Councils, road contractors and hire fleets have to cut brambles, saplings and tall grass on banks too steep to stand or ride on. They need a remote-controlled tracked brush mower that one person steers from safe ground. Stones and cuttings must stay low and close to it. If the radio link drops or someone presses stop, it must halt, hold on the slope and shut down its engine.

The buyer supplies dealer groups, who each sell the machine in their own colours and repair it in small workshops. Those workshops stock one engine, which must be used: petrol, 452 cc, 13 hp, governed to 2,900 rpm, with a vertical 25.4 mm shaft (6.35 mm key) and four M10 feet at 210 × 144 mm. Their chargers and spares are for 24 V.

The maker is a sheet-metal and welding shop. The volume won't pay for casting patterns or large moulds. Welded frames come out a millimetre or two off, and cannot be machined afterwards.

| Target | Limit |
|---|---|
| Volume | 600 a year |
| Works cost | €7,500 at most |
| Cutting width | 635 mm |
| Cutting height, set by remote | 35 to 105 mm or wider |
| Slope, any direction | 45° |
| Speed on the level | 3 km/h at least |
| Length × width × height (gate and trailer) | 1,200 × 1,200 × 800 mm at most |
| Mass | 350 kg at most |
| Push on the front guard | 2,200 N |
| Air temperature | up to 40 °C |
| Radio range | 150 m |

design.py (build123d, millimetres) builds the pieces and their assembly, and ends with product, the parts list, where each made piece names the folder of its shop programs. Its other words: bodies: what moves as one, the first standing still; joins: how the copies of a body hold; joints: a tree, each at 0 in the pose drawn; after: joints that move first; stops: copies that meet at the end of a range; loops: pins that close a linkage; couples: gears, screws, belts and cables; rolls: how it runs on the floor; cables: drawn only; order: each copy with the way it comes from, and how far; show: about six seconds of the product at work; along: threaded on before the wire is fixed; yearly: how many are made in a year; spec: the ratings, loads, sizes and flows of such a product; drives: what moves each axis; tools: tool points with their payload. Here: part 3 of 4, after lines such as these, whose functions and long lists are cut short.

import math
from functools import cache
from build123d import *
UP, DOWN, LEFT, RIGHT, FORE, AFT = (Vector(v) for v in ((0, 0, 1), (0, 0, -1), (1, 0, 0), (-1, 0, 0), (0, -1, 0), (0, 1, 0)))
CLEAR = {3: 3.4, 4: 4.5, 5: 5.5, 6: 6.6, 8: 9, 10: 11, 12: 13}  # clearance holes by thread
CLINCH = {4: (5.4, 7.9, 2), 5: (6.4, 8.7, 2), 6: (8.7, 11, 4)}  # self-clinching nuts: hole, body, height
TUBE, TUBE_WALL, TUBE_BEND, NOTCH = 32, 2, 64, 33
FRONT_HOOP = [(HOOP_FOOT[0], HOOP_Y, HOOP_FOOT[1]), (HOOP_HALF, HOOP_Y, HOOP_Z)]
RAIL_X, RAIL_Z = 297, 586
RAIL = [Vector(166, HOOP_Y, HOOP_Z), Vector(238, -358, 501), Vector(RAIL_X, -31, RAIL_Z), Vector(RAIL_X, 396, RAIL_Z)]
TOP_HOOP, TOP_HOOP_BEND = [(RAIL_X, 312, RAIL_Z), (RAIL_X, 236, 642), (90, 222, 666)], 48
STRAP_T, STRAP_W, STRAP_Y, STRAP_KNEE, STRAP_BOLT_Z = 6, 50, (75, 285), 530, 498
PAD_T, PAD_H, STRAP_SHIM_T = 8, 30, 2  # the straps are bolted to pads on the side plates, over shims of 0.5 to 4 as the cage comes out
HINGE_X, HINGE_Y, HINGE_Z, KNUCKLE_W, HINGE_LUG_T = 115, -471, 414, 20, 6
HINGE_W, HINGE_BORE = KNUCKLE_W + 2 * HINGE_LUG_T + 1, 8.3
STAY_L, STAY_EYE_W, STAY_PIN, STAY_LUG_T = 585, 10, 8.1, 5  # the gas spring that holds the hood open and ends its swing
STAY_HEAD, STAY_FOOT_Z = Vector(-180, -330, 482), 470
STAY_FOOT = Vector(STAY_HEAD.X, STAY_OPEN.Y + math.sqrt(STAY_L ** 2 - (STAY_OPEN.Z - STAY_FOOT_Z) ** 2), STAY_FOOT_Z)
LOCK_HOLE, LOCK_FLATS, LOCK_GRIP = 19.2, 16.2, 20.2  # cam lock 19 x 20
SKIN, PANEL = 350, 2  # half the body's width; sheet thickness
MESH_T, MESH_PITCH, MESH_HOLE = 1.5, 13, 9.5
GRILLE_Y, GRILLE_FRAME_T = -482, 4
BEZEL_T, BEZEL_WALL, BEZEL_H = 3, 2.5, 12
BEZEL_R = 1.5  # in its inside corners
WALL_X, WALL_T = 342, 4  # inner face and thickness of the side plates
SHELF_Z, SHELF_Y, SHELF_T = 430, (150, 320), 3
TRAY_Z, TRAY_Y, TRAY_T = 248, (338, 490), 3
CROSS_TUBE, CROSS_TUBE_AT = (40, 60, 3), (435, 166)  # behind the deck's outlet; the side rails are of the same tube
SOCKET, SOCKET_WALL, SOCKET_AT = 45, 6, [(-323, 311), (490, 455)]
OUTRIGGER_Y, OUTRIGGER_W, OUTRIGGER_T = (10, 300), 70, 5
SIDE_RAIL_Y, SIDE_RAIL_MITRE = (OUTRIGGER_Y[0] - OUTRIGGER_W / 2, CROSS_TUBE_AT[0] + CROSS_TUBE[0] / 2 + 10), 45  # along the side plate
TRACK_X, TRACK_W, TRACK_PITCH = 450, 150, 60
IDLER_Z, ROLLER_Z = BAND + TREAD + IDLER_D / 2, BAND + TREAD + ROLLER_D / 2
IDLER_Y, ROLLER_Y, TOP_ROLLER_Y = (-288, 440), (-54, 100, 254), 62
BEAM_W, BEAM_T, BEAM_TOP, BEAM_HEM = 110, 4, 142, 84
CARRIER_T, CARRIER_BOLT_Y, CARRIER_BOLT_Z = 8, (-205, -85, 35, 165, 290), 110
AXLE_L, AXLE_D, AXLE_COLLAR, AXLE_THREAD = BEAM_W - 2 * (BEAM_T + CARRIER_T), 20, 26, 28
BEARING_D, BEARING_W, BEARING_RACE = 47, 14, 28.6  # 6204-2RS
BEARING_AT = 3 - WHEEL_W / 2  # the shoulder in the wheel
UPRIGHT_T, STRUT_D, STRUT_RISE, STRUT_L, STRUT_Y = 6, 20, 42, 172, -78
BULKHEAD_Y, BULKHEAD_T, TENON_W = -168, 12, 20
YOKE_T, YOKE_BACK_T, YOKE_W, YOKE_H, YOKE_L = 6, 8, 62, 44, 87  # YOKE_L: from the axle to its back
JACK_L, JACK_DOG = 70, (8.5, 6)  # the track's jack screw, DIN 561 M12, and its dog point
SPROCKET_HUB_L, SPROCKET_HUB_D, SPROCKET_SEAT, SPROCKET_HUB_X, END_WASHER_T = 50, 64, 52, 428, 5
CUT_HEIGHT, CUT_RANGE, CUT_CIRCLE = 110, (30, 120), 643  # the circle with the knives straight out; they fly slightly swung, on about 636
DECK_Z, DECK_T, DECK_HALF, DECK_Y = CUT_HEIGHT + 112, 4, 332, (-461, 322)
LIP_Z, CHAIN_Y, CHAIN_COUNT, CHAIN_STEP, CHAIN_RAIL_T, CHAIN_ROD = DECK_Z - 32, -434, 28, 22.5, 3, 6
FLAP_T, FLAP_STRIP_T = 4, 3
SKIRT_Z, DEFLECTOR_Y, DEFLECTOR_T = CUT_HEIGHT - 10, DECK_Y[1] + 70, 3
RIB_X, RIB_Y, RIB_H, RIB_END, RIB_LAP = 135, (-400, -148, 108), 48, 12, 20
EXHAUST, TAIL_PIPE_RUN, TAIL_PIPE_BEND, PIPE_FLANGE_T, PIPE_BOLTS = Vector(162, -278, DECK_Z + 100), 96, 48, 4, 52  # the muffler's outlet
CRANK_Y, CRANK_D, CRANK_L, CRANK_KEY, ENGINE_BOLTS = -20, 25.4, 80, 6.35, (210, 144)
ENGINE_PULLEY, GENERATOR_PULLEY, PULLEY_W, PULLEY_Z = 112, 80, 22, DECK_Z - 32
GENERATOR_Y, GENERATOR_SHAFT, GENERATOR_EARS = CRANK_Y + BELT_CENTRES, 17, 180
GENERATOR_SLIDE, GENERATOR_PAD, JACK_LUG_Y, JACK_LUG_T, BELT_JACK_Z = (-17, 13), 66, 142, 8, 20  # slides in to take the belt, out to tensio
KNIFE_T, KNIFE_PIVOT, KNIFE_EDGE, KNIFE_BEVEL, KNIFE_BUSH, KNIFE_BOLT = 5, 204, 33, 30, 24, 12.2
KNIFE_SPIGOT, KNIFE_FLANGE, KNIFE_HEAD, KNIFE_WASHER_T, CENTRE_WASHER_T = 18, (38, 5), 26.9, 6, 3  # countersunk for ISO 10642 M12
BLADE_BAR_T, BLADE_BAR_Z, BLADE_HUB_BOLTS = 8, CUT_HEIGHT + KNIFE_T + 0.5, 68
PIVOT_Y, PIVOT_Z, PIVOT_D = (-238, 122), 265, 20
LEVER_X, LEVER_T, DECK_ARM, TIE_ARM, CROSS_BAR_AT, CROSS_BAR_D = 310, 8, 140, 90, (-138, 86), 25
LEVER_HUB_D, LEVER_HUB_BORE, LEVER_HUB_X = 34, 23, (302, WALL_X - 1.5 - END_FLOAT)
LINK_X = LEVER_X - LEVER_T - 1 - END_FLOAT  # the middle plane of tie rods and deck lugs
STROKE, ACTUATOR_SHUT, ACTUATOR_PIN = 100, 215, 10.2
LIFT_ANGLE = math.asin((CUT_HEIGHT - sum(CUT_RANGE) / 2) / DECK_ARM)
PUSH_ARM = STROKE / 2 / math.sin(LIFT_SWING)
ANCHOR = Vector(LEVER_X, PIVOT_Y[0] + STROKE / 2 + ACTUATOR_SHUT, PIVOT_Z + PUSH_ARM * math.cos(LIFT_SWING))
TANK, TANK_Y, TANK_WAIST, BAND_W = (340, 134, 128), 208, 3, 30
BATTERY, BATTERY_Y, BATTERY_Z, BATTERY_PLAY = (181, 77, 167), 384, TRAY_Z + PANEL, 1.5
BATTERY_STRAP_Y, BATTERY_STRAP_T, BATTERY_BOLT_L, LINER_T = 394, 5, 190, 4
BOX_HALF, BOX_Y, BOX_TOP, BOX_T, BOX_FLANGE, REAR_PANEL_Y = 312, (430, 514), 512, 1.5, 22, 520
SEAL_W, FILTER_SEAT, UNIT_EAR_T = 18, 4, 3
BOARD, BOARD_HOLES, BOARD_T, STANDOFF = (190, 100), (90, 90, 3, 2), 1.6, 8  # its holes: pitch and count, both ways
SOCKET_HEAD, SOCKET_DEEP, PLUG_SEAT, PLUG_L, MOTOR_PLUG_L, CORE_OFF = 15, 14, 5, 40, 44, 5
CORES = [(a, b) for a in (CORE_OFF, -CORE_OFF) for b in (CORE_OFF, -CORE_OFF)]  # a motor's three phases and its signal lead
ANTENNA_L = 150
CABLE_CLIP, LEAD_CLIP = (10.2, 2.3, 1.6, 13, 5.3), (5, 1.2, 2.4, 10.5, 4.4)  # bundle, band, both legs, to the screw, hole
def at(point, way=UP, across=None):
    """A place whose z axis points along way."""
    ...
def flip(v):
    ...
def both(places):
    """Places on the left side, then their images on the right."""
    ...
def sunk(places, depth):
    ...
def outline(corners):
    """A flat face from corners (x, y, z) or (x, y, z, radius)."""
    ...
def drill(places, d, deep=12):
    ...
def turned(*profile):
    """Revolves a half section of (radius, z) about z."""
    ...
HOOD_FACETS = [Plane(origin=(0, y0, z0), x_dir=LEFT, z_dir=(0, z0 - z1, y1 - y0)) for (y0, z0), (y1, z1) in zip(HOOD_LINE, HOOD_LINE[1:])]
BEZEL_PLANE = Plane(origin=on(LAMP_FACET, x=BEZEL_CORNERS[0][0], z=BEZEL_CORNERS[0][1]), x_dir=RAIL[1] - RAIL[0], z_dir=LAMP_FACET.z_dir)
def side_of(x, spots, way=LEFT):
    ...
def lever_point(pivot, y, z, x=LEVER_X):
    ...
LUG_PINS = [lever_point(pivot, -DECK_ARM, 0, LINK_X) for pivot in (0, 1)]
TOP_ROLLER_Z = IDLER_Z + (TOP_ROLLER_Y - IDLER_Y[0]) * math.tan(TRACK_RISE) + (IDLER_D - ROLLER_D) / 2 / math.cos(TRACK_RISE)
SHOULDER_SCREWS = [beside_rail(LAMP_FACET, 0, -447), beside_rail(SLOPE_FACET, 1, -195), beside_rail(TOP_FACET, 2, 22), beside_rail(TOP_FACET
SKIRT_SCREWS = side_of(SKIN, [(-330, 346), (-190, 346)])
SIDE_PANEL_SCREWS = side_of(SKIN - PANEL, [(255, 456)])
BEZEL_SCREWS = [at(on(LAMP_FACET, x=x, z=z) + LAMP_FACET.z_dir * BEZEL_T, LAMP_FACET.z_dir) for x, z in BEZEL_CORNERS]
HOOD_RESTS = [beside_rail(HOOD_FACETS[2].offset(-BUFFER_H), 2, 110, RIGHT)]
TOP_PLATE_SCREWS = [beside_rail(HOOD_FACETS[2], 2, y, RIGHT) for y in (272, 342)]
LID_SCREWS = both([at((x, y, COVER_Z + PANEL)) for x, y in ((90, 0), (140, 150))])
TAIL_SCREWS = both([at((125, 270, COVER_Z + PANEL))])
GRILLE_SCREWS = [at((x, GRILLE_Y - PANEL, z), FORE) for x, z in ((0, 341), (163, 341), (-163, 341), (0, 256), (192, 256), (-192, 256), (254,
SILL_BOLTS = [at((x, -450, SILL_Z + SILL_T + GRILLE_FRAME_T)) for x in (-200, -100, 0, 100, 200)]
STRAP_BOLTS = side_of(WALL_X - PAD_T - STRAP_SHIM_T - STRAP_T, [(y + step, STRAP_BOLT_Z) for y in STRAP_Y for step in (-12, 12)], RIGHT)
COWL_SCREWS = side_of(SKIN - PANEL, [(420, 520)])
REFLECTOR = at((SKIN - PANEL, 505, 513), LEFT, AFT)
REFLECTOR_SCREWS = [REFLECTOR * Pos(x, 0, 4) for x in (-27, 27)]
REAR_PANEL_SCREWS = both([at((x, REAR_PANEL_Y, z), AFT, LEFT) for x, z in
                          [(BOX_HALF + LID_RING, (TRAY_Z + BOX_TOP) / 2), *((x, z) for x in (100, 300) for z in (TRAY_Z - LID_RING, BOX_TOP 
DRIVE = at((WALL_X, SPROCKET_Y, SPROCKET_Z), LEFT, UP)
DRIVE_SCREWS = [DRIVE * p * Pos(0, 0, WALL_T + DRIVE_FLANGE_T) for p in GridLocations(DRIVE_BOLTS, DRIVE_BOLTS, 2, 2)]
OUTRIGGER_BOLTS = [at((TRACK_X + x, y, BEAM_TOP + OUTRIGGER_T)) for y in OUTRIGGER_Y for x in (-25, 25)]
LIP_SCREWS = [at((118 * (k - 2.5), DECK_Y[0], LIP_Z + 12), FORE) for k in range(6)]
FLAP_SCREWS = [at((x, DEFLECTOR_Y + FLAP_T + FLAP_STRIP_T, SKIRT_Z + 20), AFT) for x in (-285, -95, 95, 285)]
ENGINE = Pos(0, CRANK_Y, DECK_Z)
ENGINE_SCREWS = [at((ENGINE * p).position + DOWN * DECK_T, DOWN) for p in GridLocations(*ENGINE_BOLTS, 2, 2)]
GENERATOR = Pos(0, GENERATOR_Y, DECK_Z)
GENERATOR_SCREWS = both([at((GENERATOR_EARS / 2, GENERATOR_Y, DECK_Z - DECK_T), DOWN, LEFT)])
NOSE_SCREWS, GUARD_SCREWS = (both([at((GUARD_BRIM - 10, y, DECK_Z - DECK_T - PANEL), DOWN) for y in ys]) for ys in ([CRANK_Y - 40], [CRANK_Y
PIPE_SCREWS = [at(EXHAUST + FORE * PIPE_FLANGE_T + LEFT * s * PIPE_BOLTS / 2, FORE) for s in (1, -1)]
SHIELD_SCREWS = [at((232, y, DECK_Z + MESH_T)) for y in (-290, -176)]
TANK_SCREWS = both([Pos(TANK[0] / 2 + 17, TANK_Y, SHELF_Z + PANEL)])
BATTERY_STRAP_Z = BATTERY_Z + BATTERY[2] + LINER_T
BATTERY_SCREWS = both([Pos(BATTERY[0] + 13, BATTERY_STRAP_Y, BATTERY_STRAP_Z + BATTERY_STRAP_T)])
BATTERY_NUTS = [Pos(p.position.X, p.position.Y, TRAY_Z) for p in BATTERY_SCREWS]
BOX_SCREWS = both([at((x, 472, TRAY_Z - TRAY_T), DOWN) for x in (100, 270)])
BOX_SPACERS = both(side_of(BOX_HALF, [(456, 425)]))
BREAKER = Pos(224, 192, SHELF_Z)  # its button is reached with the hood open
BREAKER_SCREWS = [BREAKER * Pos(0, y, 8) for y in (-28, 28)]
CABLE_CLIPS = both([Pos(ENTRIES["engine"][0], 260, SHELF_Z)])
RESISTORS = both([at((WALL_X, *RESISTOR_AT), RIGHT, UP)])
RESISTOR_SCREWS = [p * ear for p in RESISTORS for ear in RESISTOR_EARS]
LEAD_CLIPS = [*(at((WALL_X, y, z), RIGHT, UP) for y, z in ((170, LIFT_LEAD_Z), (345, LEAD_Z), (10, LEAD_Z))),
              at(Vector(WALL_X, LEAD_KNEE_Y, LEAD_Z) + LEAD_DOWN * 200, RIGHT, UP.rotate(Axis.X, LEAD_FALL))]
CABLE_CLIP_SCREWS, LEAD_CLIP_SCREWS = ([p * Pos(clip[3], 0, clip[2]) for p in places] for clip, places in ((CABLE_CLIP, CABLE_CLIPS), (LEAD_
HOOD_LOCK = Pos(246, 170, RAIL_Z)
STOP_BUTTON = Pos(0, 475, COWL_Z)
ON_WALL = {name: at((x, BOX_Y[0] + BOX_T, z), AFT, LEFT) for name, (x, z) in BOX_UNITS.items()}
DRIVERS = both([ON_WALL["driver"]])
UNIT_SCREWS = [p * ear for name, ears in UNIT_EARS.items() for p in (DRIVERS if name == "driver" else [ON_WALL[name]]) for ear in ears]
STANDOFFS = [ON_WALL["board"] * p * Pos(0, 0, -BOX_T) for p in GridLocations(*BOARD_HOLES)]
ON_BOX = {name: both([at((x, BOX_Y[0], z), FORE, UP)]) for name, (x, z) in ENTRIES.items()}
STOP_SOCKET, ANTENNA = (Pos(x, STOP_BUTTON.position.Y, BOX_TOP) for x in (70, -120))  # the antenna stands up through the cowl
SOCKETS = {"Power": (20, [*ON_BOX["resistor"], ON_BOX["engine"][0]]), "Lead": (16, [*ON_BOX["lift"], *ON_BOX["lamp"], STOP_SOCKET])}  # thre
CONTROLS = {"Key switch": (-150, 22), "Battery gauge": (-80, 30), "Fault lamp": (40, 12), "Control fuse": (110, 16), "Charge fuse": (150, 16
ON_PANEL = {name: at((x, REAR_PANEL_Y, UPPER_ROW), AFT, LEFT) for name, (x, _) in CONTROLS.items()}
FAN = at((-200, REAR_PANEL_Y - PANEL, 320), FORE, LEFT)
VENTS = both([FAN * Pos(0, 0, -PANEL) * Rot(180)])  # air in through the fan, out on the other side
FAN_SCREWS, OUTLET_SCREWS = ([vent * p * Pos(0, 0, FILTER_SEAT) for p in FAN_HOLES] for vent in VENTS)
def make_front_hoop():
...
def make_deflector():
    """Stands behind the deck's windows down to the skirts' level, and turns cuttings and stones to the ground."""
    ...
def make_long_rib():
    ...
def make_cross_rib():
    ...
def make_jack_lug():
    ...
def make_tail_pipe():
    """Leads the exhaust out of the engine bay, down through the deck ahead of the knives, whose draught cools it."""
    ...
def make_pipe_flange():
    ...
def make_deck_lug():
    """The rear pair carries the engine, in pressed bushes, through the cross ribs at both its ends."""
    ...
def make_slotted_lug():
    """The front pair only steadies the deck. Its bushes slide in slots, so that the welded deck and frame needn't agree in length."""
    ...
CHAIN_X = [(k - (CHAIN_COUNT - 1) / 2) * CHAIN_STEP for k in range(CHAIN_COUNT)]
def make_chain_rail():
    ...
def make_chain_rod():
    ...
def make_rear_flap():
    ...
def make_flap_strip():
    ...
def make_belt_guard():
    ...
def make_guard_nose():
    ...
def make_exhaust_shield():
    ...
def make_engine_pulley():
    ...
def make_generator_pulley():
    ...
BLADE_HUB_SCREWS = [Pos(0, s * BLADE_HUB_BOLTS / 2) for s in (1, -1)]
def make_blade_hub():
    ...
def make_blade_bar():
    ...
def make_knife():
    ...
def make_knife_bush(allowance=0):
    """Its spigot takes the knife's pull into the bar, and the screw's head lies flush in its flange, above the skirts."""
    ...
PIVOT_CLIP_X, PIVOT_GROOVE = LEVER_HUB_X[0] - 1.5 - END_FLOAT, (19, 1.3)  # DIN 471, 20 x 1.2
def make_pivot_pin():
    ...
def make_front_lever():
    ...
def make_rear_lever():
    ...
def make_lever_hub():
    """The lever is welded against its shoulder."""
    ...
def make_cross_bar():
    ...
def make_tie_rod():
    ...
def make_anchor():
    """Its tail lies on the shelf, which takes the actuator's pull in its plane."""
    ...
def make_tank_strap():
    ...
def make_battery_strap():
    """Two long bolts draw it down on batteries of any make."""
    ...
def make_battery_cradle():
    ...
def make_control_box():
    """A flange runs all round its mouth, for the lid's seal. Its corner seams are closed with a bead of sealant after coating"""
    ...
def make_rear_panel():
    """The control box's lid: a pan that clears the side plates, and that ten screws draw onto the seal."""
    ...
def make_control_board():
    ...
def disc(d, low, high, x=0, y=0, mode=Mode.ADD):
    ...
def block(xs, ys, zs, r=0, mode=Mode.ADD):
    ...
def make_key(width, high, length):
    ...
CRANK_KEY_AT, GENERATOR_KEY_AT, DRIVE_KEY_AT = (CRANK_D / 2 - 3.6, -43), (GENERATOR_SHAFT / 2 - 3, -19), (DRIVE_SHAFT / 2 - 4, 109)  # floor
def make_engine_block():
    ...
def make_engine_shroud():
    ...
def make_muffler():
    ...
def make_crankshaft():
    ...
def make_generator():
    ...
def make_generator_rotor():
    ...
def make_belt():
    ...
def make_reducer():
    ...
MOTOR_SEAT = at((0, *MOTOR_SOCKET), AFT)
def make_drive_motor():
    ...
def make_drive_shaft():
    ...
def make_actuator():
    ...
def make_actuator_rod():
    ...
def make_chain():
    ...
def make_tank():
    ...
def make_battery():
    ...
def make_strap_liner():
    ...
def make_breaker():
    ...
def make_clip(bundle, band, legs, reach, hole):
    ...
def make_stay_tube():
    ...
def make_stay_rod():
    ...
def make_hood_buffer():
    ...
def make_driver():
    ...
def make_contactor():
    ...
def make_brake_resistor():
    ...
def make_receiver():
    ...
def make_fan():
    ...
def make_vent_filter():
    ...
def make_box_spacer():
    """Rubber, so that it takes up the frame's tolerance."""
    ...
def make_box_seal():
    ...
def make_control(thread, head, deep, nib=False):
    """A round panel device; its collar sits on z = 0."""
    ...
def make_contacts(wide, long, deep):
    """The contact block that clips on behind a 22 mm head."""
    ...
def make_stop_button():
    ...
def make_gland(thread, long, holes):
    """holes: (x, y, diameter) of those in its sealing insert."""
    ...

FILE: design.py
def make_plug(thread, d, long):
    """A keyed round plug; its coupling nut sits on z = 0."""
    with BuildPart() as plug:
        turned((thread / 2, 0), (d / 2, 0), (d / 2, 16), (d / 2 - 2, 17), (d / 2 - 2, long - 8), (d / 2 - 5, long), (0, long), (0, 10.5), (thread / 2, 10.5))
    return plug.part


def make_lock_barrel():
    with BuildPart() as barrel:
        disc(19, -20, 0)
        Box(16, 20, 40, mode=Mode.INTERSECT)
        turned((0, 0), (11.5, 0), (11.5, 1.5), (10, 2.5), (0, 2.5))
        Hole(13.2 / 2)
    return barrel.part


def make_lock_plug():
    with BuildPart() as plug:
        disc(13, -LOCK_GRIP, 2.5)
        block((-4, 4), (-1, 1), (0, 2.5), mode=Mode.SUBTRACT)  # keyhole
    return plug.part


def make_lock_cam():
    with BuildPart() as cam:
        block((-8, 8), (-8, 45), (-LOCK_GRIP - 2, -LOCK_GRIP), 5)
    return cam.part


def make_headlamp_left():
    with BuildPart() as lamp:
        extrude(outline([(*c, BEZEL_R) for c in bezel_outline([m + BEZEL_WALL + 2.2 for m in BEZEL_MARGIN], 0)]), 7, UP)
    return lamp.part


def make_headlamp_right():
    return mirror(make_headlamp_left(), Plane.XZ)


def make_reflector():
    with BuildPart() as reflector:
        block((-35, 35), (-20, 20), (0, 4), 5)
        block((-19, 19), (-17, 17), (4, 10), 3)
        drill([Pos(x) for x in (-27, 27)], CLEAR[4])
    return reflector.part


def make_tube_plug():
    proud, rib = 3, TUBE / 2 - TUBE_WALL + 0.3
    with BuildPart() as plug:
        turned((0, -14), (rib - 1.5, -14), (rib, -12), (rib, 0), (TUBE / 2, 0), (TUBE / 2, proud - 1.5), (TUBE / 2 - 1.5, proud), (0, proud))
    return plug.part


# Standard parts

HEXAGONS = {4: (7, 2.8, 3.2), 6: (10, 4, 5.2), 8: (13, 5.3, 6.8), 10: (16, 6.4, 8.4), 11.1: (15.9, 7.1, 0), 12: (18, 7.5, 10.8)}  # across flats, head, nut
BUTTONS = {3: (5.7, 1.65), 4: (7.6, 2.2), 5: (9.5, 2.75), 6: (10.5, 3.3)}  # head diameter and height


def hexagon(flats, low, high, mode=Mode.ADD):
    with BuildSketch(Plane.XY.offset(low)) as section:
        RegularPolygon(flats / 2, 6, major_radius=False)
    extrude(section.sketch, high - low, mode=mode)


@cache
def make_bolt(d, length):
    with BuildPart() as bolt:
        hexagon(HEXAGONS[d][0], 0, HEXAGONS[d][1])
        disc(d, -length, 0)
    return bolt.part


@cache
def make_flange_bolt(d, length):
    flats, flange, high = {6: (10, 14.2, 6.6), 8: (13, 18, 8.1), 12: (16, 26, 11.5)}[d]
    with BuildPart() as bolt:
        turned((0, -length), (d / 2, -length), (d / 2, 0), (flange / 2, 0), (flange / 2, 1.2), (0.75 * d, 2.6), (0, 2.6))
        hexagon(flats, 1, high)
    return bolt.part


def make_carriage_bolt():
    with BuildPart() as bolt:
        turned((0, -30), (4, -30), (4, 0), (9, 0), (9, 1), (7, 3), (3.5, 4.5), (0, 4.8))
        block((-4, 4), (-4, 4), (-3, 0))
    return bolt.part


def make_jack_screw():
    dog, long = JACK_DOG
    with BuildPart() as screw:
        turned((0, -JACK_L), (dog / 2, -JACK_L), (dog / 2, long - JACK_L), (6, long - JACK_L), (6, 0), (0, 0))
        hexagon(16, 0, 9)
    return screw.part


def make_knife_screw():
    with BuildPart() as screw:
        turned((0, -40), (6, -40), (6, 6 - KNIFE_HEAD / 2), (KNIFE_HEAD / 2, 0), (0, 0))
        hexagon(8, -4.5, 0, Mode.SUBTRACT)
    return screw.part


@cache
def make_screw(d, length, flange=0):
    head, high = BUTTONS[d]
    with BuildPart() as screw:
        turned((0, -length), (d / 2, -length), (d / 2, 0), (head / 2, 0), (head / 2, 0.15 * high), (0.42 * head, 0.6 * high), (0.24 * head, high), (0, high))
        if flange:
            disc(flange, 0, 1.2)
        hexagon(0.63 * d, 0.35 * high, high, Mode.SUBTRACT)
    return screw.part


@cache
def make_nut(d, insert=0, thin=False):
    flats, high = HEXAGONS[d][0], d / 2 if thin else HEXAGONS[d][2]
    with BuildPart() as nut:
        hexagon(flats, 0, high)
        if insert:
            disc(0.9 * flats, high, high + insert)
        Hole(d / 2)
    return nut.part


def make_ring(outside, bore, high):
    with BuildPart() as ring:
        disc(outside, 0, high)
        Hole(bore / 2)
    return ring.part


def make_clinch_nut(d):
    shank, body, high = CLINCH[d]
    with BuildPart() as nut:
        turned((d / 2, -0.9), (shank / 2, -0.9), (shank / 2, 0), (body / 2, 0), (body / 2, high), (d / 2, high))
    return nut.part


def make_shoulder_screw(d, length):
    (deep, head, high), r = {8: (11, 13, 5.5), 10: (13, 16, 7)}[d], d / 2 - 0.01
    with BuildPart() as screw:
        turned((0, -deep), (d / 2 - 1, -deep), (d / 2 - 1, 0), (r, 0), (r, length), (head / 2, length), (head / 2, length + high), (0, length + high))
        hexagon(d / 2, length + 0.4 * high, length + high, Mode.SUBTRACT)
    return screw.part


def make_bush(bore, outside, length, flange, t):
    with BuildPart() as bush:
        turned((bore / 2 + 0.02, t - length), (outside / 2, t - length), (outside / 2, 0), (flange / 2, 0), (flange / 2, t), (bore / 2 + 0.02, t))
    return bush.part


def make_circlip(outside, inside, t, gap):
    with BuildPart() as clip:
        with BuildSketch():
            Circle(outside / 2)
            Circle(inside / 2, mode=Mode.SUBTRACT)
            Rectangle(gap, outside, align=(Align.CENTER, Align.MAX), mode=Mode.SUBTRACT)
        extrude(amount=t)
    return clip.part


# Where each copy stands, what it moves with, and how it is put in

HERE, SIDES = Location(), {"left": 1, "right": -1}
PLACES, BODIES, JOINS = {}, {"frame": []}, []
STAY_LUG_OFF = RIGHT * ((STAY_EYE_W + STAY_LUG_T + 1) / 2)


def put(piece, places=(HERE,), body="frame"):
    """Notes copies of a piece, and gives their names."""
    known = PLACES.setdefault(piece, [])
    names = [f"{piece}-{len(known) + k + 1}" for k in range(len(places))]
    known += places
    BODIES.setdefault(body, []).extend(names)
    return names


def place_of(copy):
    piece, number = copy.rsplit("-", 1)
    return PLACES[piece][int(number) - 1]


def xyz(v):
    return [round(c, 4) + 0.0 for c in Vector(v)]


def join(how, copies, *hosts):
    JOINS.extend([copy, host, how] for copy in copies for group in hosts for host in group)
    return copies


def step(copies, way=None, travel=0):
    return [{"put": copies, **({"from": xyz(way.normalized()), "travel": travel} if way else {})}]


def path(copies, *moves):
    return [{"put": copies, "path": [xyz(move) for move in moves]}]


def axial(copies, travel=30):
    """Steps for copies that come in along their own z axis; a negative travel, from behind."""
    ways = {}
    for copy in copies:
        ways.setdefault(tuple(xyz(place_of(copy).z_axis.direction)), []).append(copy)
    return [s for way, names in ways.items() for s in step(names, Vector(way) * travel, abs(travel))]


def group(name, steps, *moves):
    return [{"group": name, "steps": steps}, *path(["@" + name], *moves)]


def sided(s, *places):
    """Places given for the left side, on side s."""
    return list(places) if s > 0 else both(places)[len(places):]


def screws(size, places, body="frame", kind="Screw"):
    return axial(put(f"{kind} {size}", places, body), 20)


def bolts(size, places, body="frame", kind="Bolt"):
    return axial(put(f"{kind} {size}", places, body), int(size.split("x")[1]) + 2)


def lock_nuts(size, places, grip, body="frame"):
    return axial(put("Lock nut " + size, [p * Pos(0, 0, -grip) * Rot(180) for p in places], body), 20)


def clinch_nuts(size, places, grip, sheet, body="frame"):
    return axial(join("press", put("Clinch nut " + size, [p * Pos(0, 0, -grip) * Rot(180) for p in places], body), sheet), 10)


def side_plate(side, s):
    """A side plate with all that is pressed into it and welded to it."""
    plate = put("Side plate " + side)
    steps = step(plate) + clinch_nuts("M6", sided(s, *sunk(SKIRT_SCREWS, PANEL), *SIDE_PANEL_SCREWS, *COWL_SCREWS), PANEL + WALL_T, plate)
    sockets = sided(s, *(at((WALL_X + WALL_T, y, z), LEFT, UP) for y, z in SOCKET_AT))
    pins = sided(s, *(at((WALL_X + WALL_T, y, PIVOT_Z), RIGHT, UP) for y in PIVOT_Y))
    rail = put("Side rail", [Pos(s * (WALL_X + WALL_T + CROSS_TUBE[0] / 2), sum(SIDE_RAIL_Y) / 2, CROSS_TUBE_AT[1]) * Rot(0, 0, 90) * Rot(90 - 90 * s)])
    steps += step(join("weld", put("Socket", sockets) + put("Pivot pin", pins) + rail, plate), LEFT * s, 60)
    steps += step(join("weld", put("Outrigger", [Pos(0, y) * Rot(0, 0, 90 - 90 * s) for y in OUTRIGGER_Y]), rail), LEFT * s, 20)
    pads = put("Strap pad", sided(s, *side_of(WALL_X, [(y, STRAP_BOLT_Z) for y in STRAP_Y], RIGHT))) + put("Drive ring", sided(s, DRIVE))
    steps += step(join("weld", pads, plate), RIGHT * s, 20) + bolts("M6x10", [p * at((SOCKET / 2, 0, SOCKET / 2), LEFT) for p in sockets])
    return plate, steps


def main_frame():
    (left, left_steps), (right, right_steps) = (side_plate(side, s) for side, s in SIDES.items())
    shelf, tray, members = put("Shelf"), put("Tray"), put("Cross tube", [Pos(0, *CROSS_TUBE_AT)]) + put("Sill")
    join("weld", shelf + tray + members, left, right)
    top = step(shelf) + clinch_nuts("M6", TANK_SCREWS + sunk(BREAKER_SCREWS, 8 - PANEL), PANEL + SHELF_T, shelf) + clinch_nuts("M5", CABLE_CLIP_SCREWS, CABLE_CLIP[2] + SHELF_T, shelf)
    lugs = put("Anchor", [Pos(s * ANCHOR.X, ANCHOR.Y, ANCHOR.Z) for s in SIDES.values()]) + put("Stay bracket", [Pos(STAY_FOOT + STAY_LUG_OFF)])
    floor = step(tray) + clinch_nuts("M6", BATTERY_NUTS, TRAY_T, tray) + step(join("weld", put("Battery cradle", [Pos(0, BATTERY_Y, TRAY_Z)]), tray), UP, 20)
    return (right_steps + step(members, LEFT, 30) + group("shelf", top + step(join("weld", lugs, shelf), UP, 40), LEFT * 60) + group("tray", floor, LEFT * 60)
            + group("left side", left_steps, LEFT * 130))


MOTORS = {side: sided(s, DRIVE)[0] * Rot(0, 0, 90 + 90 * s) for side, s in SIDES.items()}  # each with its socket aft


def gearmotor(side, s):
    unit = put("Reducer", [MOTORS[side]]) + put("Drive motor", [MOTORS[side]]) + put("Drive shaft", sided(s, DRIVE), side + " sprocket")
    return step(unit, LEFT * s, 290) + bolts("M10x25", sided(s, *DRIVE_SCREWS))


def wheel_spots(s):
    spots = {"front idler": (IDLER_Y[0], IDLER_Z), "rear idler": (IDLER_Y[1], IDLER_Z), "top roller": (TOP_ROLLER_Y, TOP_ROLLER_Z),
             **{f"roller {k + 1}": (y, ROLLER_Z) for k, y in enumerate(ROLLER_Y)}}
    return {name: at((s * TRACK_X, y, z), LEFT * s, UP) for name, (y, z) in spots.items()}

def wheel_unit(side, name, place):
    body, front = f"{side} {name}", "front" in name
    fixed = body + " axle" if front else "frame"
    rim = put("Idler" if "idler" in body else "Roller", [place], body)
    steps = step(rim)
    for k in (0, 1):
        seat = [place * Pos(0, 0, BEARING_AT + k * BEARING_W)]
        steps += axial(join("press", put("Bearing outer ring", seat, body), rim) + put("Bearing inner ring", seat, fixed), 40)
    steps += axial(join("snap", put("Bore circlip", [place * Pos(0, 0, BEARING_AT + 2 * BEARING_W)], body), rim), 10)
    if front:
        yoke = put("Yoke back", [Pos(place.position + AFT * YOKE_L)], fixed)
        arms = join("weld", put("Yoke arm", [Pos(place.position + LEFT * k * (YOKE_W - YOKE_T) / 2) for k in (1, -1)], fixed), yoke)
        steps += group(side + " yoke", step(yoke) + step(arms, FORE, 20), AFT * 110)
    steps += axial(put("Axle", [place], fixed), -85) + axial(put("Axle spacer", [place * Pos(0, 0, BEARING_AT + 2 * BEARING_W)], fixed), 35)
    top, idler = "top" in body, "idler" in body
    face = AXLE_L / 2 + (UPRIGHT_T if top else CARRIER_T + BEAM_T * idler)
    way = UP * 90 if top else FORE * 220 if front else DOWN * 130
    steps = group(body, steps, way) + path(put("Axle shim", [place * Pos(0, 0, -AXLE_L / 2)], fixed), way)
    return steps + bolts("M12x30" if idler else "M12x25", [place * Rot(turn) * Pos(0, 0, face) for turn in (0, 180)], fixed, "Flange bolt" if front else "Bolt")


def track_unit(side, s):
    mid = Pos(s * TRACK_X)
    beam = put("Track beam", [mid])
    uprights = join("weld", put("Upright", [mid * Pos(k * s * (AXLE_L + UPRIGHT_T) / 2) for k in (1, -1)]), beam)
    strut = put("Strut", [mid * Pos(s * (AXLE_L - STRUT_D) / 2, STRUT_Y, BEAM_TOP) * Rot(STRUT_RISE - 90, 0, 0)])
    steps = step(beam) + step(uprights, UP, 20) + step(join("weld", strut, beam, uprights[:1]), UP, 200)
    carriers = put("Roller carrier", [mid * Pos(k * (AXLE_L + CARRIER_T) / 2) for k in (-1, 1)])
    jack = put("Jack screw", [mid * at((0, IDLER_Y[0] + YOKE_L + JACK_L - JACK_DOG[1], IDLER_Z), AFT, UP)], side + " jack screw")
    ladder = step(carriers[:1]) + step(put("Bulkhead", [mid * Pos(0, BULKHEAD_Y, IDLER_Z)]), LEFT, 20) + step(carriers[1:], LEFT, 20) + axial(jack, JACK_L)
    steps += group(side + " carriers", ladder, DOWN * 80)
    steps += bolts("M8x12", [mid * p for p in both(side_of(BEAM_W / 2, [(y, CARRIER_BOLT_Z) for y in CARRIER_BOLT_Y]))], kind="Flange bolt")
    for name, place in wheel_spots(s).items():
        steps += wheel_unit(side, name, place)
    feet = sided(s, *OUTRIGGER_BOLTS)
    return group(side + " track frame", steps, DOWN * 2, LEFT * s * 130) + bolts("M10x25", feet) + lock_nuts("M10", feet, OUTRIGGER_T + BEAM_T)


def sprocket_unit(side, s):
    body, shaft = side + " sprocket", sided(s, DRIVE)[0]
    along = lambda x: [shaft * Pos(0, 0, x - WALL_X)]
    hub, end = put("Sprocket hub", along(SPROCKET_HUB_X), body), SPROCKET_HUB_X + SPROCKET_HUB_L
    return (step(put("Drive key", [shaft * Pos(DRIVE_KEY_AT[0], 0, DRIVE_KEY_AT[1])], body), UP, 20)
            + group(body, step(hub) + axial(join("weld", put("Sprocket", along(TRACK_X), body), hub), 45), LEFT * s * 110)
            + axial(put("End washer", along(end), body)) + bolts("M10x25", along(end + END_WASHER_T), body)
            + [{"put": put("Track", [Pos(s * TRACK_X)]), "in_place": "wound"}])


def bell_crank(side, s, pivot):
    body = side + " rear lever" if pivot else "front levers"
    along = lambda x, way=LEFT: sided(s, at(lever_point(pivot, 0, 0, x), way, UP))
    hub = put("Lever hub", along(LEVER_HUB_X[0]), body)
    plate = put("Rear lever" if pivot else "Front lever", [Pos(lever_point(pivot, 0, 0, s * LEVER_X)) * Rot(-math.degrees(LIFT_ANGLE))], body)
    bushes = put("Pivot bush", along(LEVER_HUB_X[1]) + along(LEVER_HUB_X[0], RIGHT), body)
    steps = step(hub) + step(join("weld", plate, hub), RIGHT * s, 20) + axial(join("press", bushes, hub), 20)
    clip = join("snap", put("Shaft circlip", along(PIVOT_CLIP_X, RIGHT)), [f"Pivot pin-{2 + pivot - s}"])
    return group(f"{side} bell crank {pivot + 1}", steps, RIGHT * s * 55) + axial(clip, 10)


def lift_cranks():
    steps = [one for side, s in SIDES.items() for pivot in (0, 1) for one in bell_crank(side, s, pivot)]
    steps += step(put("Cross bar", [at(lever_point(0, *CROSS_BAR_AT, 0), LEFT)], "front levers"), UP, 230)
    return steps + bolts("M10x20", both([at(lever_point(0, *CROSS_BAR_AT, LEVER_X + LEVER_T / 2), LEFT)]), "front levers")


def link_bushes(s, points, hosts, body):
    """The bushes of a deck lug or a tie rod; their flanges run on the levers."""
    bushes = put("Link bush", sided(s, *(at(p + LEFT * LEVER_T / 2, LEFT) for p in points)), body)
    for bush, host in zip(bushes, hosts):
        join("press", [bush], [host])
    return axial(bushes, 8)


TIE_PINS = [lever_point(pivot, 0, TIE_ARM, LINK_X) for pivot in (0, 1)]
PUSH_PIN = lever_point(0, 0, PUSH_ARM)
PUSH_WAY, PUSH_OUT = (PUSH_PIN - ANCHOR).normalized(), (PUSH_PIN - ANCHOR).length - ACTUATOR_SHUT
KNIVES = [Pos(0, CRANK_Y, CUT_HEIGHT) * Rot(0, 0, turn) * Pos(KNIFE_PIVOT) for turn in (0, 180)]


def cutter():
    bar = Pos(0, CRANK_Y, BLADE_BAR_Z)
    steps = step(put("Blade bar", [bar], "cutter"))
    for k, place in enumerate(KNIVES):
        steps += axial(put("Knife", [place], f"knife {k + 1}"), -20) + axial(put("Knife bush", [place], "cutter"), -20)
    heads, grip = [place * Pos(0, 0, -KNIFE_FLANGE[1]) * Rot(180) for place in KNIVES], BLADE_BAR_Z + BLADE_BAR_T - CUT_HEIGHT
    steps += axial(put("Knife screw", heads, "cutter"), 42) + axial(put("Knife washer", sunk(KNIVES, -grip), "cutter"))
    steps += lock_nuts("M12", heads, KNIFE_FLANGE[1] + grip + KNIFE_WASHER_T, "cutter")
    steps += step(put("Blade hub", [bar * Pos(0, 0, BLADE_BAR_T)], "cutter"), UP, 30) + bolts("M10x20", [bar * p * Rot(180) for p in BLADE_HUB_SCREWS], "cutter")
    centre = bar * Rot(180)
    return group("cutter", steps, DOWN * 120) + axial(put("Centre washer", [centre], "cutter")) + axial(put("Centre bolt", sunk([centre], -CENTRE_WASHER_T), "cutter"), 55)


def deck_shell():
    """The deck with all that is welded to it and pressed into it."""
    shell, deflector = put("Deck", body="deck"), put("Deflector", body="deck")
    steps = step(shell) + clinch_nuts("M6", sunk(NOSE_SCREWS + GUARD_SCREWS, PANEL) + sunk(SHIELD_SCREWS, MESH_T), DECK_T, shell, "deck")
    steps += group("deflector", step(join("weld", deflector, shell)) + clinch_nuts("M6", FLAP_SCREWS, FLAP_STRIP_T + FLAP_T + DEFLECTOR_T, deflector, "deck"), AFT * 40)
    front, rear = (join("weld", put(name, [Pos(s * p.X, p.Y, p.Z) for s in SIDES.values()], "deck"), shell) for name, p in zip(("Slotted lug", "Deck lug"), LUG_PINS))
    ribs = join("weld", put("Long rib", [Pos(s * RIB_X, 0, DECK_Z) for s in SIDES.values()], "deck"), shell)
    jack = join("weld", put("Jack lug", [Pos(0, JACK_LUG_Y, DECK_Z + BELT_JACK_Z)], "deck"), shell)
    cross = join("weld", put("Cross rib", [Pos(0, y, DECK_Z) for y in RIB_Y], "deck"), shell, ribs)
    join("weld", cross[:1], front)
    join("weld", cross[1:], rear)
    steps += step(front + rear + ribs + jack, UP, 20) + step(cross, UP, 60)
    for s, lug in zip(SIDES.values(), rear):
        steps += link_bushes(s, LUG_PINS[1:], [lug], "deck") + link_bushes(s, LUG_PINS[:1], [], "front levers")
    return steps


def belt_drive():
    """The jack screw's head pushes the generator aft, and two nuts on top clamp it; the guard goes on once the belt is tight."""
    head = at((0, GENERATOR_Y - GENERATOR_PAD - HEXAGONS[8][1], DECK_Z + BELT_JACK_Z), AFT)
    nut = at((0, JACK_LUG_Y + JACK_LUG_T, DECK_Z + BELT_JACK_Z), AFT)
    steps = group("belt jack", step(put("Bolt M8x45", [head], "deck")) + axial(put("Thin nut M8", [nut], "deck"), -30), AFT * 40)
    steps += step(put("Generator", [GENERATOR], "deck") + put("Generator rotor", [GENERATOR], "generator rotor"), UP, 350)
    steps += axial(put("Carriage bolt", GENERATOR_SCREWS, "deck"), 32) + lock_nuts("M8", GENERATOR_SCREWS, DECK_T + 12, "deck")
    for name, unit, (floor, middle), body in (("Engine", ENGINE, CRANK_KEY_AT, "cutter"), ("Generator", GENERATOR, GENERATOR_KEY_AT, "generator rotor")):
        steps += step(put(name + " key", [unit * Pos(floor, 0, middle)], body), LEFT, 20)
        steps += step(put(name + " pulley", [unit * Pos(0, 0, PULLEY_Z - DECK_Z)], body), DOWN, 140)
    end = at((0, GENERATOR_Y, PULLEY_Z), DOWN)
    steps += axial(put("Pulley washer", [end], "generator rotor")) + screws("M6x12", [end * Pos(0, 0, 2)], "generator rotor")
    steps += [{"put": put("Belt", [Pos(0, CRANK_Y, PULLEY_Z + PULLEY_W / 2)], "deck"), "in_place": "wound"}]
    return steps + step(put("Belt guard", body="deck") + put("Guard nose", body="deck"), DOWN, 140) + screws("M6x10", NOSE_SCREWS + GUARD_SCREWS, "deck")


def deck_unit():
    steps = deck_shell()
    rod = put("Chain rod", [at((0, CHAIN_Y, LIP_Z + CHAIN_RAIL_T + CHAIN_ROD / 2), LEFT)], "deck")
    chains = join("linked", put("Chain", [Pos(x, CHAIN_Y, LIP_Z + CHAIN_RAIL_T + CHAIN_ROD) for x in CHAIN_X], "deck"), rod)
    rail = put("Chain rail", body="deck")
    steps += group("curtain", step(rail) + clinch_nuts("M6", LIP_SCREWS, DECK_T + CHAIN_RAIL_T, rail, "deck") + step(chains, DOWN, 30) + step(join("rests", rod, rail), LEFT, 670), DOWN * 130)
    steps += screws("M6x12", LIP_SCREWS, "deck")
    steps += step(put("Rear flap", body="deck"), AFT, 20) + step(put("Flap strip", body="deck"), AFT, 20) + screws("M6x16", FLAP_SCREWS, "deck")
    engine = [copy for piece in ("Engine block", "Engine shroud", "Muffler") for copy in put(piece, [ENGINE], "deck")] + put("Crankshaft", [ENGINE], "cutter")
    steps += step(engine, UP, 170) + bolts("M10x25", ENGINE_SCREWS, "deck")
    pipe = put("Tail pipe", body="deck")
    steps += group("tail pipe", step(pipe) + axial(join("weld", put("Pipe flange", [at(EXHAUST, FORE, LEFT)], "deck"), pipe), -10), UP * 200) + screws("M6x12", PIPE_SCREWS, "deck")
    steps += step(put("Exhaust shield", body="deck"), UP, 320) + screws("M6x10", SHIELD_SCREWS, "deck")
    return group("deck", steps + belt_drive() + cutter(), DOWN * 520)


def lift_links(side, s):
    body = side + " tie rod"
    rod = put("Tie rod", [Pos(s * LINK_X, TIE_PINS[0].Y, TIE_PINS[0].Z)], body)
    steps = group(body, step(rod) + link_bushes(s, TIE_PINS, rod * 2, body), RIGHT * s * 20, FORE * 25, UP * 230)
    for pivot, lever_body in enumerate(("front levers", side + " rear lever")):
        pins = sided(s, *(at(p + LEFT * (LEVER_X - LEVER_T / 2 - LINK_X), RIGHT) for p in (LUG_PINS[pivot], TIE_PINS[pivot])))
        steps += path(put("Link pin", pins, lever_body), RIGHT * s * 26, FORE * 15, UP * 280)
        nuts = put("Thin nut M8", [p * Pos(0, 0, -LEVER_T) * Rot(180) for p in pins], lever_body)
        steps += path(nuts, LEFT * s * 7, FORE * 15, UP * 330) if pivot else axial(nuts, 8)
    place = at((s * ANCHOR.X, ANCHOR.Y, ANCHOR.Z), PUSH_WAY, PUSH_WAY.cross(LEFT) * -1)
    steps += step(put("Actuator", [place], side + " actuator") + put("Actuator rod", [place * Pos(0, 0, PUSH_OUT)], side + " push rod"), UP, 180)
    for point, owner in ((ANCHOR, " actuator"), (PUSH_PIN, " push rod")):
        pin = sided(s, at(point + LEFT * 12.5, RIGHT))
        steps += axial(put("Actuator pin", pin, side + owner), 42) + axial(put("Lock nut M8", [pin[0] * Rot(180)], side + owner), 14)
    return steps


def panel_nut(thread, place, t, body="frame"):
    return axial(put(f"Panel nut M{thread}", [place * Pos(0, 0, -t)], body), -50)


def strapped(name, place, high):
    """A strap whose foam liner presses on what it holds."""
    band = put(name, [place])
    return group(name.lower(), step(band) + step(join("glue", put("Strap liner", [place * Pos(0, 0, high)]), band), DOWN, 20), UP * 330)


def supply():
    """With the top plate and their strap off, the batteries lift out between the tank and the rear bow."""
    steps = step(put("Brake resistor", RESISTORS[:1]), RIGHT, 30) + step(put("Brake resistor", RESISTORS[1:]), LEFT, 30) + screws("M4x6", RESISTOR_SCREWS)
    steps += step(put("Tank", [Pos(0, TANK_Y, SHELF_Z)]), UP, 130) + strapped("Tank strap", Pos(0, TANK_Y, SHELF_Z), TANK[2] - TANK_WAIST) + screws("M6x10", TANK_SCREWS)
    for s in SIDES.values():
        steps += step(join("rests", put("Battery", [Pos(s * BATTERY[0] / 2, BATTERY_Y, BATTERY_Z)]), ["Battery cradle-1"]), UP, 330)
    steps += strapped("Battery strap", Pos(0, BATTERY_STRAP_Y, BATTERY_STRAP_Z), -LINER_T) + axial(put("Battery bolt", BATTERY_SCREWS), BATTERY_BOLT_L + 2)
    steps += step(put("Breaker", [BREAKER]) + put("Cable clip", CABLE_CLIPS), UP, 130) + screws("M6x16", BREAKER_SCREWS) + screws("M5x10", CABLE_CLIP_SCREWS)
    return steps + axial(put("Lead clip", both(LEAD_CLIPS)), 20) + screws("M4x6", both(LEAD_CLIP_SCREWS))


def through_wall(piece, thread, places, travel=20):
    return axial(put(piece, places), travel) + axial(put(f"Panel nut M{thread}", sunk(places, BOX_T)), -20)


def control_box():
    """It is wired and tested on the bench; the machine's leads are plugged on once it is in."""
    shell = put("Control box")
    box = step(shell) + clinch_nuts("M6", BOX_SCREWS, TRAY_T + BOX_T, shell) + clinch_nuts("M4", UNIT_SCREWS, UNIT_EAR_T + BOX_T, shell)
    box += clinch_nuts("M5", REAR_PANEL_SCREWS, REAR_PANEL_Y - BOX_Y[1] + BOX_T, shell) + axial(join("press", put("Standoff", STANDOFFS), shell), -12)
    box += axial(put("Box spacer", BOX_SPACERS), 10) + screws("M6x8", [p * Pos(0, 0, -BOX_T) * Rot(180) for p in BOX_SPACERS])
    box += through_wall("Motor gland", 40, ON_BOX["motor"]) + through_wall("Gland", 20, ON_BOX["battery"]) + through_wall("Antenna", 12, [ANTENNA])
    for name, (thread, places) in SOCKETS.items():
        box += through_wall(name + " socket", thread, places)
    box += axial(put("Driver", DRIVERS) + put("Contactor", [ON_WALL["contactor"]]) + put("Receiver", [ON_WALL["receiver"]]), 100) + screws("M4x8", UNIT_SCREWS)
    box += axial(put("Control board", [ON_WALL["board"] * Pos(0, 0, STANDOFF - BOX_T)]), 100) + screws("M3x6", [p * Pos(0, 0, STANDOFF + BOARD_T) for p in STANDOFFS])
    steps = group("control box", box, AFT * 160) + screws("M6x12", BOX_SCREWS) + screws("M6x10", sunk(BOX_SPACERS, BOX_HALF - WALL_X - WALL_T))
    steps += path(put("Motor plug", [motor * MOTOR_SEAT for motor in MOTORS.values()]), AFT * 35, UP * 330)
    for name, (_, places) in SOCKETS.items():
        steps += axial(put(name + " plug", sunk(places, -PLUG_SEAT)), 15)
    lid = put("Rear panel")
    panel = step(lid) + clinch_nuts("M4", OUTLET_SCREWS, FILTER_SEAT + PANEL, lid)
    panel += axial(put("Fan", [FAN]) + put("Vent filter", VENTS), 30) + screws("M4x16", FAN_SCREWS) + screws("M4x8", OUTLET_SCREWS)
    for name, (_, thread) in CONTROLS.items():
        panel += axial(put(name, [ON_PANEL[name]]), 50) + panel_nut(thread, ON_PANEL[name], PANEL)
    panel += axial(put("Key contacts", [ON_PANEL["Key switch"]]), -30) + step(join("glue", put("Box seal"), lid), FORE, 50)
    return steps + group("rear panel", panel, AFT * 90) + screws("M5x12", REAR_PANEL_SCREWS)


def cage():
    hoop, rails = put("Front hoop"), put("Rail left") + put("Rail right")
    steps = step(hoop)
    for s, rail in zip(SIDES.values(), rails):
        lean = lambda v: v if s > 0 else flip(v)
        steps += step(join("weld", [rail], hoop), lean(RAIL[1] - RAIL[0]), 40)
    steps += step(join("weld", put("Top hoop"), rails), Vector(TOP_HOOP[1]) - Vector(TOP_HOOP[0]), 80) + step(join("weld", put("Rear bow"), rails), AFT, 50)
    frame = join("weld", put("Grille frame"), hoop)
    steps += group("grille frame", step(frame) + clinch_nuts("M6", GRILLE_SCREWS, PANEL + GRILLE_FRAME_T, frame), DOWN * 130)
    for s, rail in zip(SIDES.values(), rails):
        pivot = Pos(s * HINGE_X, HINGE_Y, HINGE_Z)
        lugs = join("weld", put("Hinge lug", [pivot * Pos(k * (HINGE_W - HINGE_LUG_T) / 2) for k in (1, -1)]), hoop)
        steps += step(lugs, UP, 30)
        for tab in join("weld", put("Cage tab", sided(s, *sunk(SHOULDER_SCREWS + HOOD_RESTS + TOP_PLATE_SCREWS, PANEL))), [rail]):
            steps += step([tab], place_of(tab).x_axis.direction, 20)
        steps += step(join("weld", put("Cage strap", [Pos(0, y) * Rot(0, 0, 90 - 90 * s) for y in STRAP_Y]), [rail]), DOWN, 30)
        plugs = put("Tube plug", sided(s, at(FRONT_HOOP[0], Vector(FRONT_HOOP[0]) - Vector(FRONT_HOOP[1])), at(RAIL[3], AFT)))
        steps += axial(join("press", plugs[:1], hoop) + join("press", plugs[1:], [rail]), 16) + axial(put("Hood buffer", sided(s, *sunk(HOOD_RESTS, PANEL))), 15)
    shims = put("Strap shim", both(side_of(WALL_X - PAD_T, [(y, STRAP_BOLT_Z) for y in STRAP_Y], RIGHT)))
    steps = group("cage", steps, FORE * 40, UP * 380) + path(put("Flange bolt M6x10", SILL_BOLTS), UP * 50, FORE * 80)
    return steps + step(shims, DOWN, 35) + bolts("M8x16", both(STRAP_BOLTS), kind="Flange bolt")


def posts(places, host, body):
    return step(join("weld", put("Cover post", [Pos(p.position.X, p.position.Y, RAIL_Z) for p in places], body), host), UP, 20)


def panels():
    steps = step(put("Grille"), FORE, 30) + screws("M6x10", GRILLE_SCREWS)
    for side, s in SIDES.items():
        steps += step(put("Side panel", [Pos((s - 1) * (WALL_X + WALL_T + PANEL / 2))]), UP, 340)
        shoulder, lamp = put("Shoulder " + side), sided(s, BEZEL_PLANE.location)
        parts = step(shoulder) + clinch_nuts("M5", sided(s, *BEZEL_SCREWS), BEZEL_T + PANEL, shoulder)
        parts += axial(join("glue", put("Headlamp " + side, lamp), shoulder), 20) + axial(put("Bezel " + side, lamp), 20) + screws("M5x10", sided(s, *BEZEL_SCREWS))
        steps += group(side + " shoulder", parts, Vector(s, -0.2, 1) * 150) + screws("M6x8", sided(s, *SHOULDER_SCREWS), kind="Flange screw")
        steps += screws("M6x12", sided(s, *SKIRT_SCREWS), kind="Flange screw") + screws("M6x10", sided(s, *SIDE_PANEL_SCREWS))
    cowl = step(put("Cowl")) + axial(put("Stop button", [STOP_BUTTON]), 50) + panel_nut(22, STOP_BUTTON, PANEL) + axial(put("Stop contacts", [STOP_BUTTON]), -30)
    steps += group("cowl", cowl, UP * 200) + screws("M6x10", both(COWL_SCREWS))
    return steps + axial(put("Reflector", both([REFLECTOR])), 60) + screws("M4x10", both(REFLECTOR_SCREWS))


def tail():
    plate = put("Top plate")
    steps = step(plate) + posts(TAIL_SCREWS, plate, "frame") + step(put("Tail cover"), UP, 40) + step(put("Tail lid"), UP, 20) + screws("M6x12", TAIL_SCREWS)
    return group("top plate", steps, UP, FORE * 220, UP * 110) + screws("M6x8", both(TOP_PLATE_SCREWS))


STAY_WAY, STAY_TRAVEL = (STAY_HEAD - STAY_FOOT).normalized(), STAY_L - (STAY_HEAD - STAY_FOOT).length


def stay_pin(eye, body):
    end = at(eye + STAY_LUG_OFF + RIGHT * STAY_LUG_T / 2, LEFT)
    return axial(put("Stay pin", [end], body), 28) + axial(put("Lock nut M6", [end * Rot(180)], body), 12)


def hood():
    line = at(STAY_HEAD, -STAY_WAY, LEFT)
    stay = step(put("Stay tube", [line], "stay tube") + put("Stay rod", [line * Pos(0, 0, -STAY_TRAVEL)], "stay rod"), UP, 200) + stay_pin(STAY_FOOT, "frame")
    shell, wall = put("Hood", body="hood"), put("Recess wall", body="hood")
    steps = step(shell) + step(join("weld", wall, shell), DOWN, 60) + step(join("weld", put("Top mesh", body="hood"), wall, shell), DOWN, 60)
    plate = put("Hinge plate", [HOOD_FACETS[0].location * Pos(0, 40, -PANEL)], "hood")
    steps += step(join("weld", plate + put("Stay lug", [Pos(STAY_HEAD + STAY_LUG_OFF)], "hood"), shell), -HOOD_FACETS[0].z_dir, 60)
    steps += step(join("weld", put("Hood knuckle", [Pos(s * HINGE_X, HINGE_Y, HINGE_Z) for s in (1, -1)], "hood"), shell), UP, 60) + posts(LID_SCREWS, shell, "hood")
    steps += step(put("Engine cover", body="hood"), UP, 130) + step(put("Cover lid", body="hood"), UP, 20) + screws("M6x12", LID_SCREWS, "hood")
    steps += axial(put("Lock barrel", [HOOD_LOCK], "hood") + put("Lock plug", [HOOD_LOCK], "lock"), 25) + panel_nut(19, HOOD_LOCK, PANEL, "hood")
    heads = both([at((HINGE_X + HINGE_W / 2, HINGE_Y, HINGE_Z), LEFT)])
    steps = stay + group("hood", steps, UP * 320) + bolts("M8x45", heads) + lock_nuts("M8", heads, HINGE_W) + stay_pin(STAY_HEAD, "hood")
    return steps + path(put("Lock cam", [HOOD_LOCK], "lock"), DOWN * 10, LEFT * 300)


def each_side(build):
    return [one for side, s in SIDES.items() for one in build(side, s)]


ORDER = [*main_frame(), *each_side(gearmotor), *each_side(track_unit), *each_side(sprocket_unit), *lift_cranks(), *deck_unit(), *each_side(lift_links),
         *supply(), *control_box(), *cage(), *tail(), *hood(), *panels()]


def placed(name, piece):
    return [place * piece for place in PLACES[name]]


if __name__ == "__main__":
    assembly = Compound(children=[
        *placed("Side plate left", make_side_plate_left()),  # Side plate left
        *placed("Side plate right", make_side_plate_right()),  # Side plate right
        *placed("Cross tube", make_cross_tube()),  # Cross tube
        *placed("Side rail", make_side_rail()),  # Side rail
        *placed("Drive ring", make_drive_ring()),  # Drive ring
        *placed("Shelf", make_shelf()),  # Shelf
        *placed("Tray", make_tray()),  # Tray
        *placed("Sill", make_sill()),  # Sill
        *placed("Anchor", make_anchor()),  # Anchor
        *placed("Strap pad", make_strap_pad()),  # Strap pad
        *placed("Strap shim", make_strap_shim()),  # Strap shim
        *placed("Socket", make_socket()),  # Socket
        *placed("Pivot pin", make_pivot_pin()),  # Pivot pin
        *placed("Outrigger", make_outrigger()),  # Outrigger
        *placed("Track beam", make_track_beam()),  # Track beam
        *placed("Upright", make_upright()),  # Upright
        *placed("Strut", make_strut()),  # Strut
        *placed("Bulkhead", make_bulkhead()),  # Bulkhead
        *placed("Yoke arm", make_yoke_arm()),  # Yoke arm
        *placed("Yoke back", make_yoke_back()),  # Yoke back
        *placed("Roller carrier", make_roller_carrier()),  # Roller carrier
        *placed("Idler", make_idler()),  # Idler
        *placed("Roller", make_roller()),  # Roller
        *placed("Axle", make_axle()),  # Axle
        *placed("Axle spacer", make_axle_spacer()),  # Axle spacer
        *placed("Sprocket hub", make_sprocket_hub()),  # Sprocket hub
        *placed("Sprocket", make_sprocket()),  # Sprocket
        *placed("End washer", make_end_washer()),  # End washer
        *placed("Lever hub", make_lever_hub()),  # Lever hub
        *placed("Front lever", make_front_lever()),  # Front lever
        *placed("Rear lever", make_rear_lever()),  # Rear lever
        *placed("Cross bar", make_cross_bar()),  # Cross bar
        *placed("Tie rod", make_tie_rod()),  # Tie rod
        *placed("Deck", make_deck()),  # Deck
        *placed("Deck lug", make_deck_lug()),  # Deck lug
        *placed("Slotted lug", make_slotted_lug()),  # Slotted lug
        *placed("Long rib", make_long_rib()),  # Long rib
        *placed("Cross rib", make_cross_rib()),  # Cross rib
        *placed("Jack lug", make_jack_lug()),  # Jack lug
        *placed("Deflector", make_deflector()),  # Deflector
        *placed("Chain rod", make_chain_rod()),  # Chain rod
        *placed("Chain rail", make_chain_rail()),  # Chain rail
        *placed("Rear flap", make_rear_flap()),  # Rear flap
        *placed("Flap strip", make_flap_strip()),  # Flap strip
        *placed("Exhaust shield", make_exhaust_shield()),  # Exhaust shield
        *placed("Tail pipe", make_tail_pipe()),  # Tail pipe
        *placed("Pipe flange", make_pipe_flange()),  # Pipe flange
        *placed("Engine pulley", make_engine_pulley()),  # Engine pulley
        *placed("Generator pulley", make_generator_pulley()),  # Generator pulley
        *placed("Belt guard", make_belt_guard()),  # Belt guard
        *placed("Guard nose", make_guard_nose()),  # Guard nose
        *placed("Blade bar", make_blade_bar()),  # Blade bar
        *placed("Knife", make_knife()),  # Knife
        *placed("Knife bush", make_knife_bush()),  # Knife bush
        *placed("Blade hub", make_blade_hub()),  # Blade hub
        *placed("Tank strap", make_tank_strap()),  # Tank strap
        *placed("Battery strap", make_battery_strap()),  # Battery strap
        *placed("Battery cradle", make_battery_cradle()),  # Battery cradle
        *placed("Control box", make_control_box()),  # Control box
        *placed("Control board", make_control_board()),  # Control board
        *placed("Rear panel", make_rear_panel()),  # Rear panel
        *placed("Front hoop", make_front_hoop()),  # Front hoop
        *placed("Rail left", make_rail_left()),  # Rail left
        *placed("Rail right", make_rail_right()),  # Rail right
        *placed("Top hoop", make_top_hoop()),  # Top hoop
        *placed("Rear bow", make_rear_bow()),  # Rear bow
        *placed("Grille frame", make_grille_frame()),  # Grille frame
        *placed("Hinge lug", make_hinge_lug()),  # Hinge lug
        *placed("Cage tab", make_cage_tab()),  # Cage tab
        *placed("Cage strap", make_cage_strap()),  # Cage strap
        *placed("Grille", make_grille()),  # Grille
        *placed("Side panel", make_side_panel()),  # Side panel
        *placed("Shoulder left", make_shoulder_left()),  # Shoulder left
        *placed("Shoulder right", make_shoulder_right()),  # Shoulder right
        *placed("Bezel left", make_bezel_left()),  # Bezel left
        *placed("Bezel right", make_bezel_right()),  # Bezel right
        *placed("Top plate", make_top_plate()),  # Top plate
        *placed("Cover post", make_cover_post()),  # Cover post
        *placed("Tail cover", make_tail_cover()),  # Tail cover
        *placed("Tail lid", make_tail_lid()),  # Tail lid

        *placed("Cowl", make_cowl()),  # Cowl
        *placed("Hood", make_hood()),  # Hood
        *placed("Recess wall", make_recess_wall()),  # Recess wall
        *placed("Top mesh", make_top_mesh()),  # Top mesh
        *placed("Hood knuckle", make_hood_knuckle()),  # Hood knuckle
        *placed("Hinge plate", make_hinge_plate()),  # Hinge plate
        *placed("Stay lug", make_stay_lug()),  # Stay lug
        *placed("Stay bracket", make_stay_bracket()),  # Stay bracket
        *placed("Engine cover", make_engine_cover()),  # Engine cover
        *placed("Cover lid", make_cover_lid()),  # Cover lid
        *placed("Track", make_track()),  # Track
        *placed("Reducer", make_reducer()),  # Reducer
        *placed("Drive motor", make_drive_motor()),  # Drive motor
        *placed("Drive shaft", make_drive_shaft()),  # Drive shaft
        *placed("Engine block", make_engine_block()),  # Engine block
        *placed("Engine shroud", make_engine_shroud()),  # Engine shroud
        *placed("Muffler", make_muffler()),  # Muffler
        *placed("Crankshaft", make_crankshaft()),  # Crankshaft
        *placed("Generator", make_generator()),  # Generator
        *placed("Generator rotor", make_generator_rotor()),  # Generator rotor
        *placed("Belt", make_belt()),  # Belt
        *placed("Actuator", make_actuator()),  # Actuator
        *placed("Actuator rod", make_actuator_rod()),  # Actuator rod
        *placed("Chain", make_chain()),  # Chain
        *placed("Tank", make_tank()),  # Tank
        *placed("Battery", make_battery()),  # Battery
        *placed("Strap liner", make_strap_liner()),  # Strap liner
        *placed("Stay tube", make_stay_tube()),  # Stay tube
        *placed("Stay rod", make_stay_rod()),  # Stay rod
        *placed("Hood buffer", make_hood_buffer()),  # Hood buffer
        *placed("Driver", make_driver()),  # Driver
        *placed("Contactor", make_contactor()),  # Contactor
        *placed("Brake resistor", make_brake_resistor()),  # Brake resistor
        *placed("Receiver", make_receiver()),  # Receiver
        *placed("Fan", make_fan()),  # Fan
        *placed("Vent filter", make_vent_filter()),  # Vent filter
        *placed("Box spacer", make_box_spacer()),  # Box spacer
        *placed("Cable clip", make_clip(*CABLE_CLIP)),  # Cable clip
        *placed("Lead clip", make_clip(*LEAD_CLIP)),  # Lead clip
        *placed("Stop button", make_stop_button()),  # Stop button
        *placed("Stop contacts", make_contacts(20, 38, 47)),  # Stop contacts
        *placed("Gland", make_gland(20, 26, [(0, 0, 10.4)])),  # Gland
        *placed("Motor gland", make_gland(40, 34, [(a, b, 7.2) for a, b in CORES])),  # Motor gland
        *placed("Motor plug", make_plug(30, 40, MOTOR_PLUG_L)),  # Motor plug
        *placed("Lead socket", make_control(16, SOCKET_HEAD, SOCKET_DEEP)),  # Lead socket
        *placed("Lead plug", make_plug(12, 20, PLUG_L)),  # Lead plug
        *placed("Power socket", make_control(20, SOCKET_HEAD, SOCKET_DEEP)),  # Power socket
        *placed("Power plug", make_plug(16, 26, PLUG_L)),  # Power plug
        *placed("Lock barrel", make_lock_barrel()),  # Lock barrel
        *placed("Lock plug", make_lock_plug()),  # Lock plug
        *placed("Lock cam", make_lock_cam()),  # Lock cam
        *placed("Headlamp left", make_headlamp_left()),  # Headlamp left
        *placed("Headlamp right", make_headlamp_right()),  # Headlamp right
        *placed("Reflector", make_reflector()),  # Reflector
        *placed("Tube plug", make_tube_plug()),  # Tube plug
        *placed("Box seal", make_box_seal()),  # Box seal
        *placed("Clinch nut M4", make_clinch_nut(4)),  # Clinch nut M4
        *placed("Clinch nut M5", make_clinch_nut(5)),  # Clinch nut M5
        *placed("Clinch nut M6", make_clinch_nut(6)),  # Clinch nut M6
        *placed("Key switch", make_control(22, 14, 16, nib=True)),  # Key switch
        *placed("Key contacts", make_contacts(30, 40, 45)),  # Key contacts
        *placed("Battery gauge", make_control(30, 7, 26)),  # Battery gauge
        *placed("Fault lamp", make_control(12, 8, 24)),  # Fault lamp
        *placed("Antenna", make_control(12, ANTENNA_L, 12)),  # Antenna
        *placed("Breaker", make_breaker()),  # Breaker
        *placed("Control fuse", make_control(16, 14, 40)),  # Control fuse
        *placed("Charge fuse", make_control(16, 14, 40)),  # Charge fuse
        *placed("Charge socket", make_control(16, 10, 14)),  # Charge socket
        *placed("Drive key", make_key(8, 7, 40)),  # Drive key
        *placed("Engine key", make_key(CRANK_KEY, CRANK_KEY, 64)),  # Engine key
        *placed("Generator key", make_key(5, 5, 20)),  # Generator key
        *placed("Bearing outer ring", make_ring(BEARING_D, BEARING_RACE, BEARING_W)),  # Bearing outer ring
        *placed("Bearing inner ring", make_ring(BEARING_RACE, AXLE_D, BEARING_W)),  # Bearing inner ring
        *placed("Bore circlip", make_circlip(CIRCLIP_GROOVE[0], 42, 1.75, 10)),  # Bore circlip
        *placed("Shaft circlip", make_circlip(24.2, PIVOT_GROOVE[0], 1.2, 3)),  # Shaft circlip
        *placed("Pivot bush", make_bush(PIVOT_D, LEVER_HUB_BORE, 16.5, 30, 1.5)),  # Pivot bush
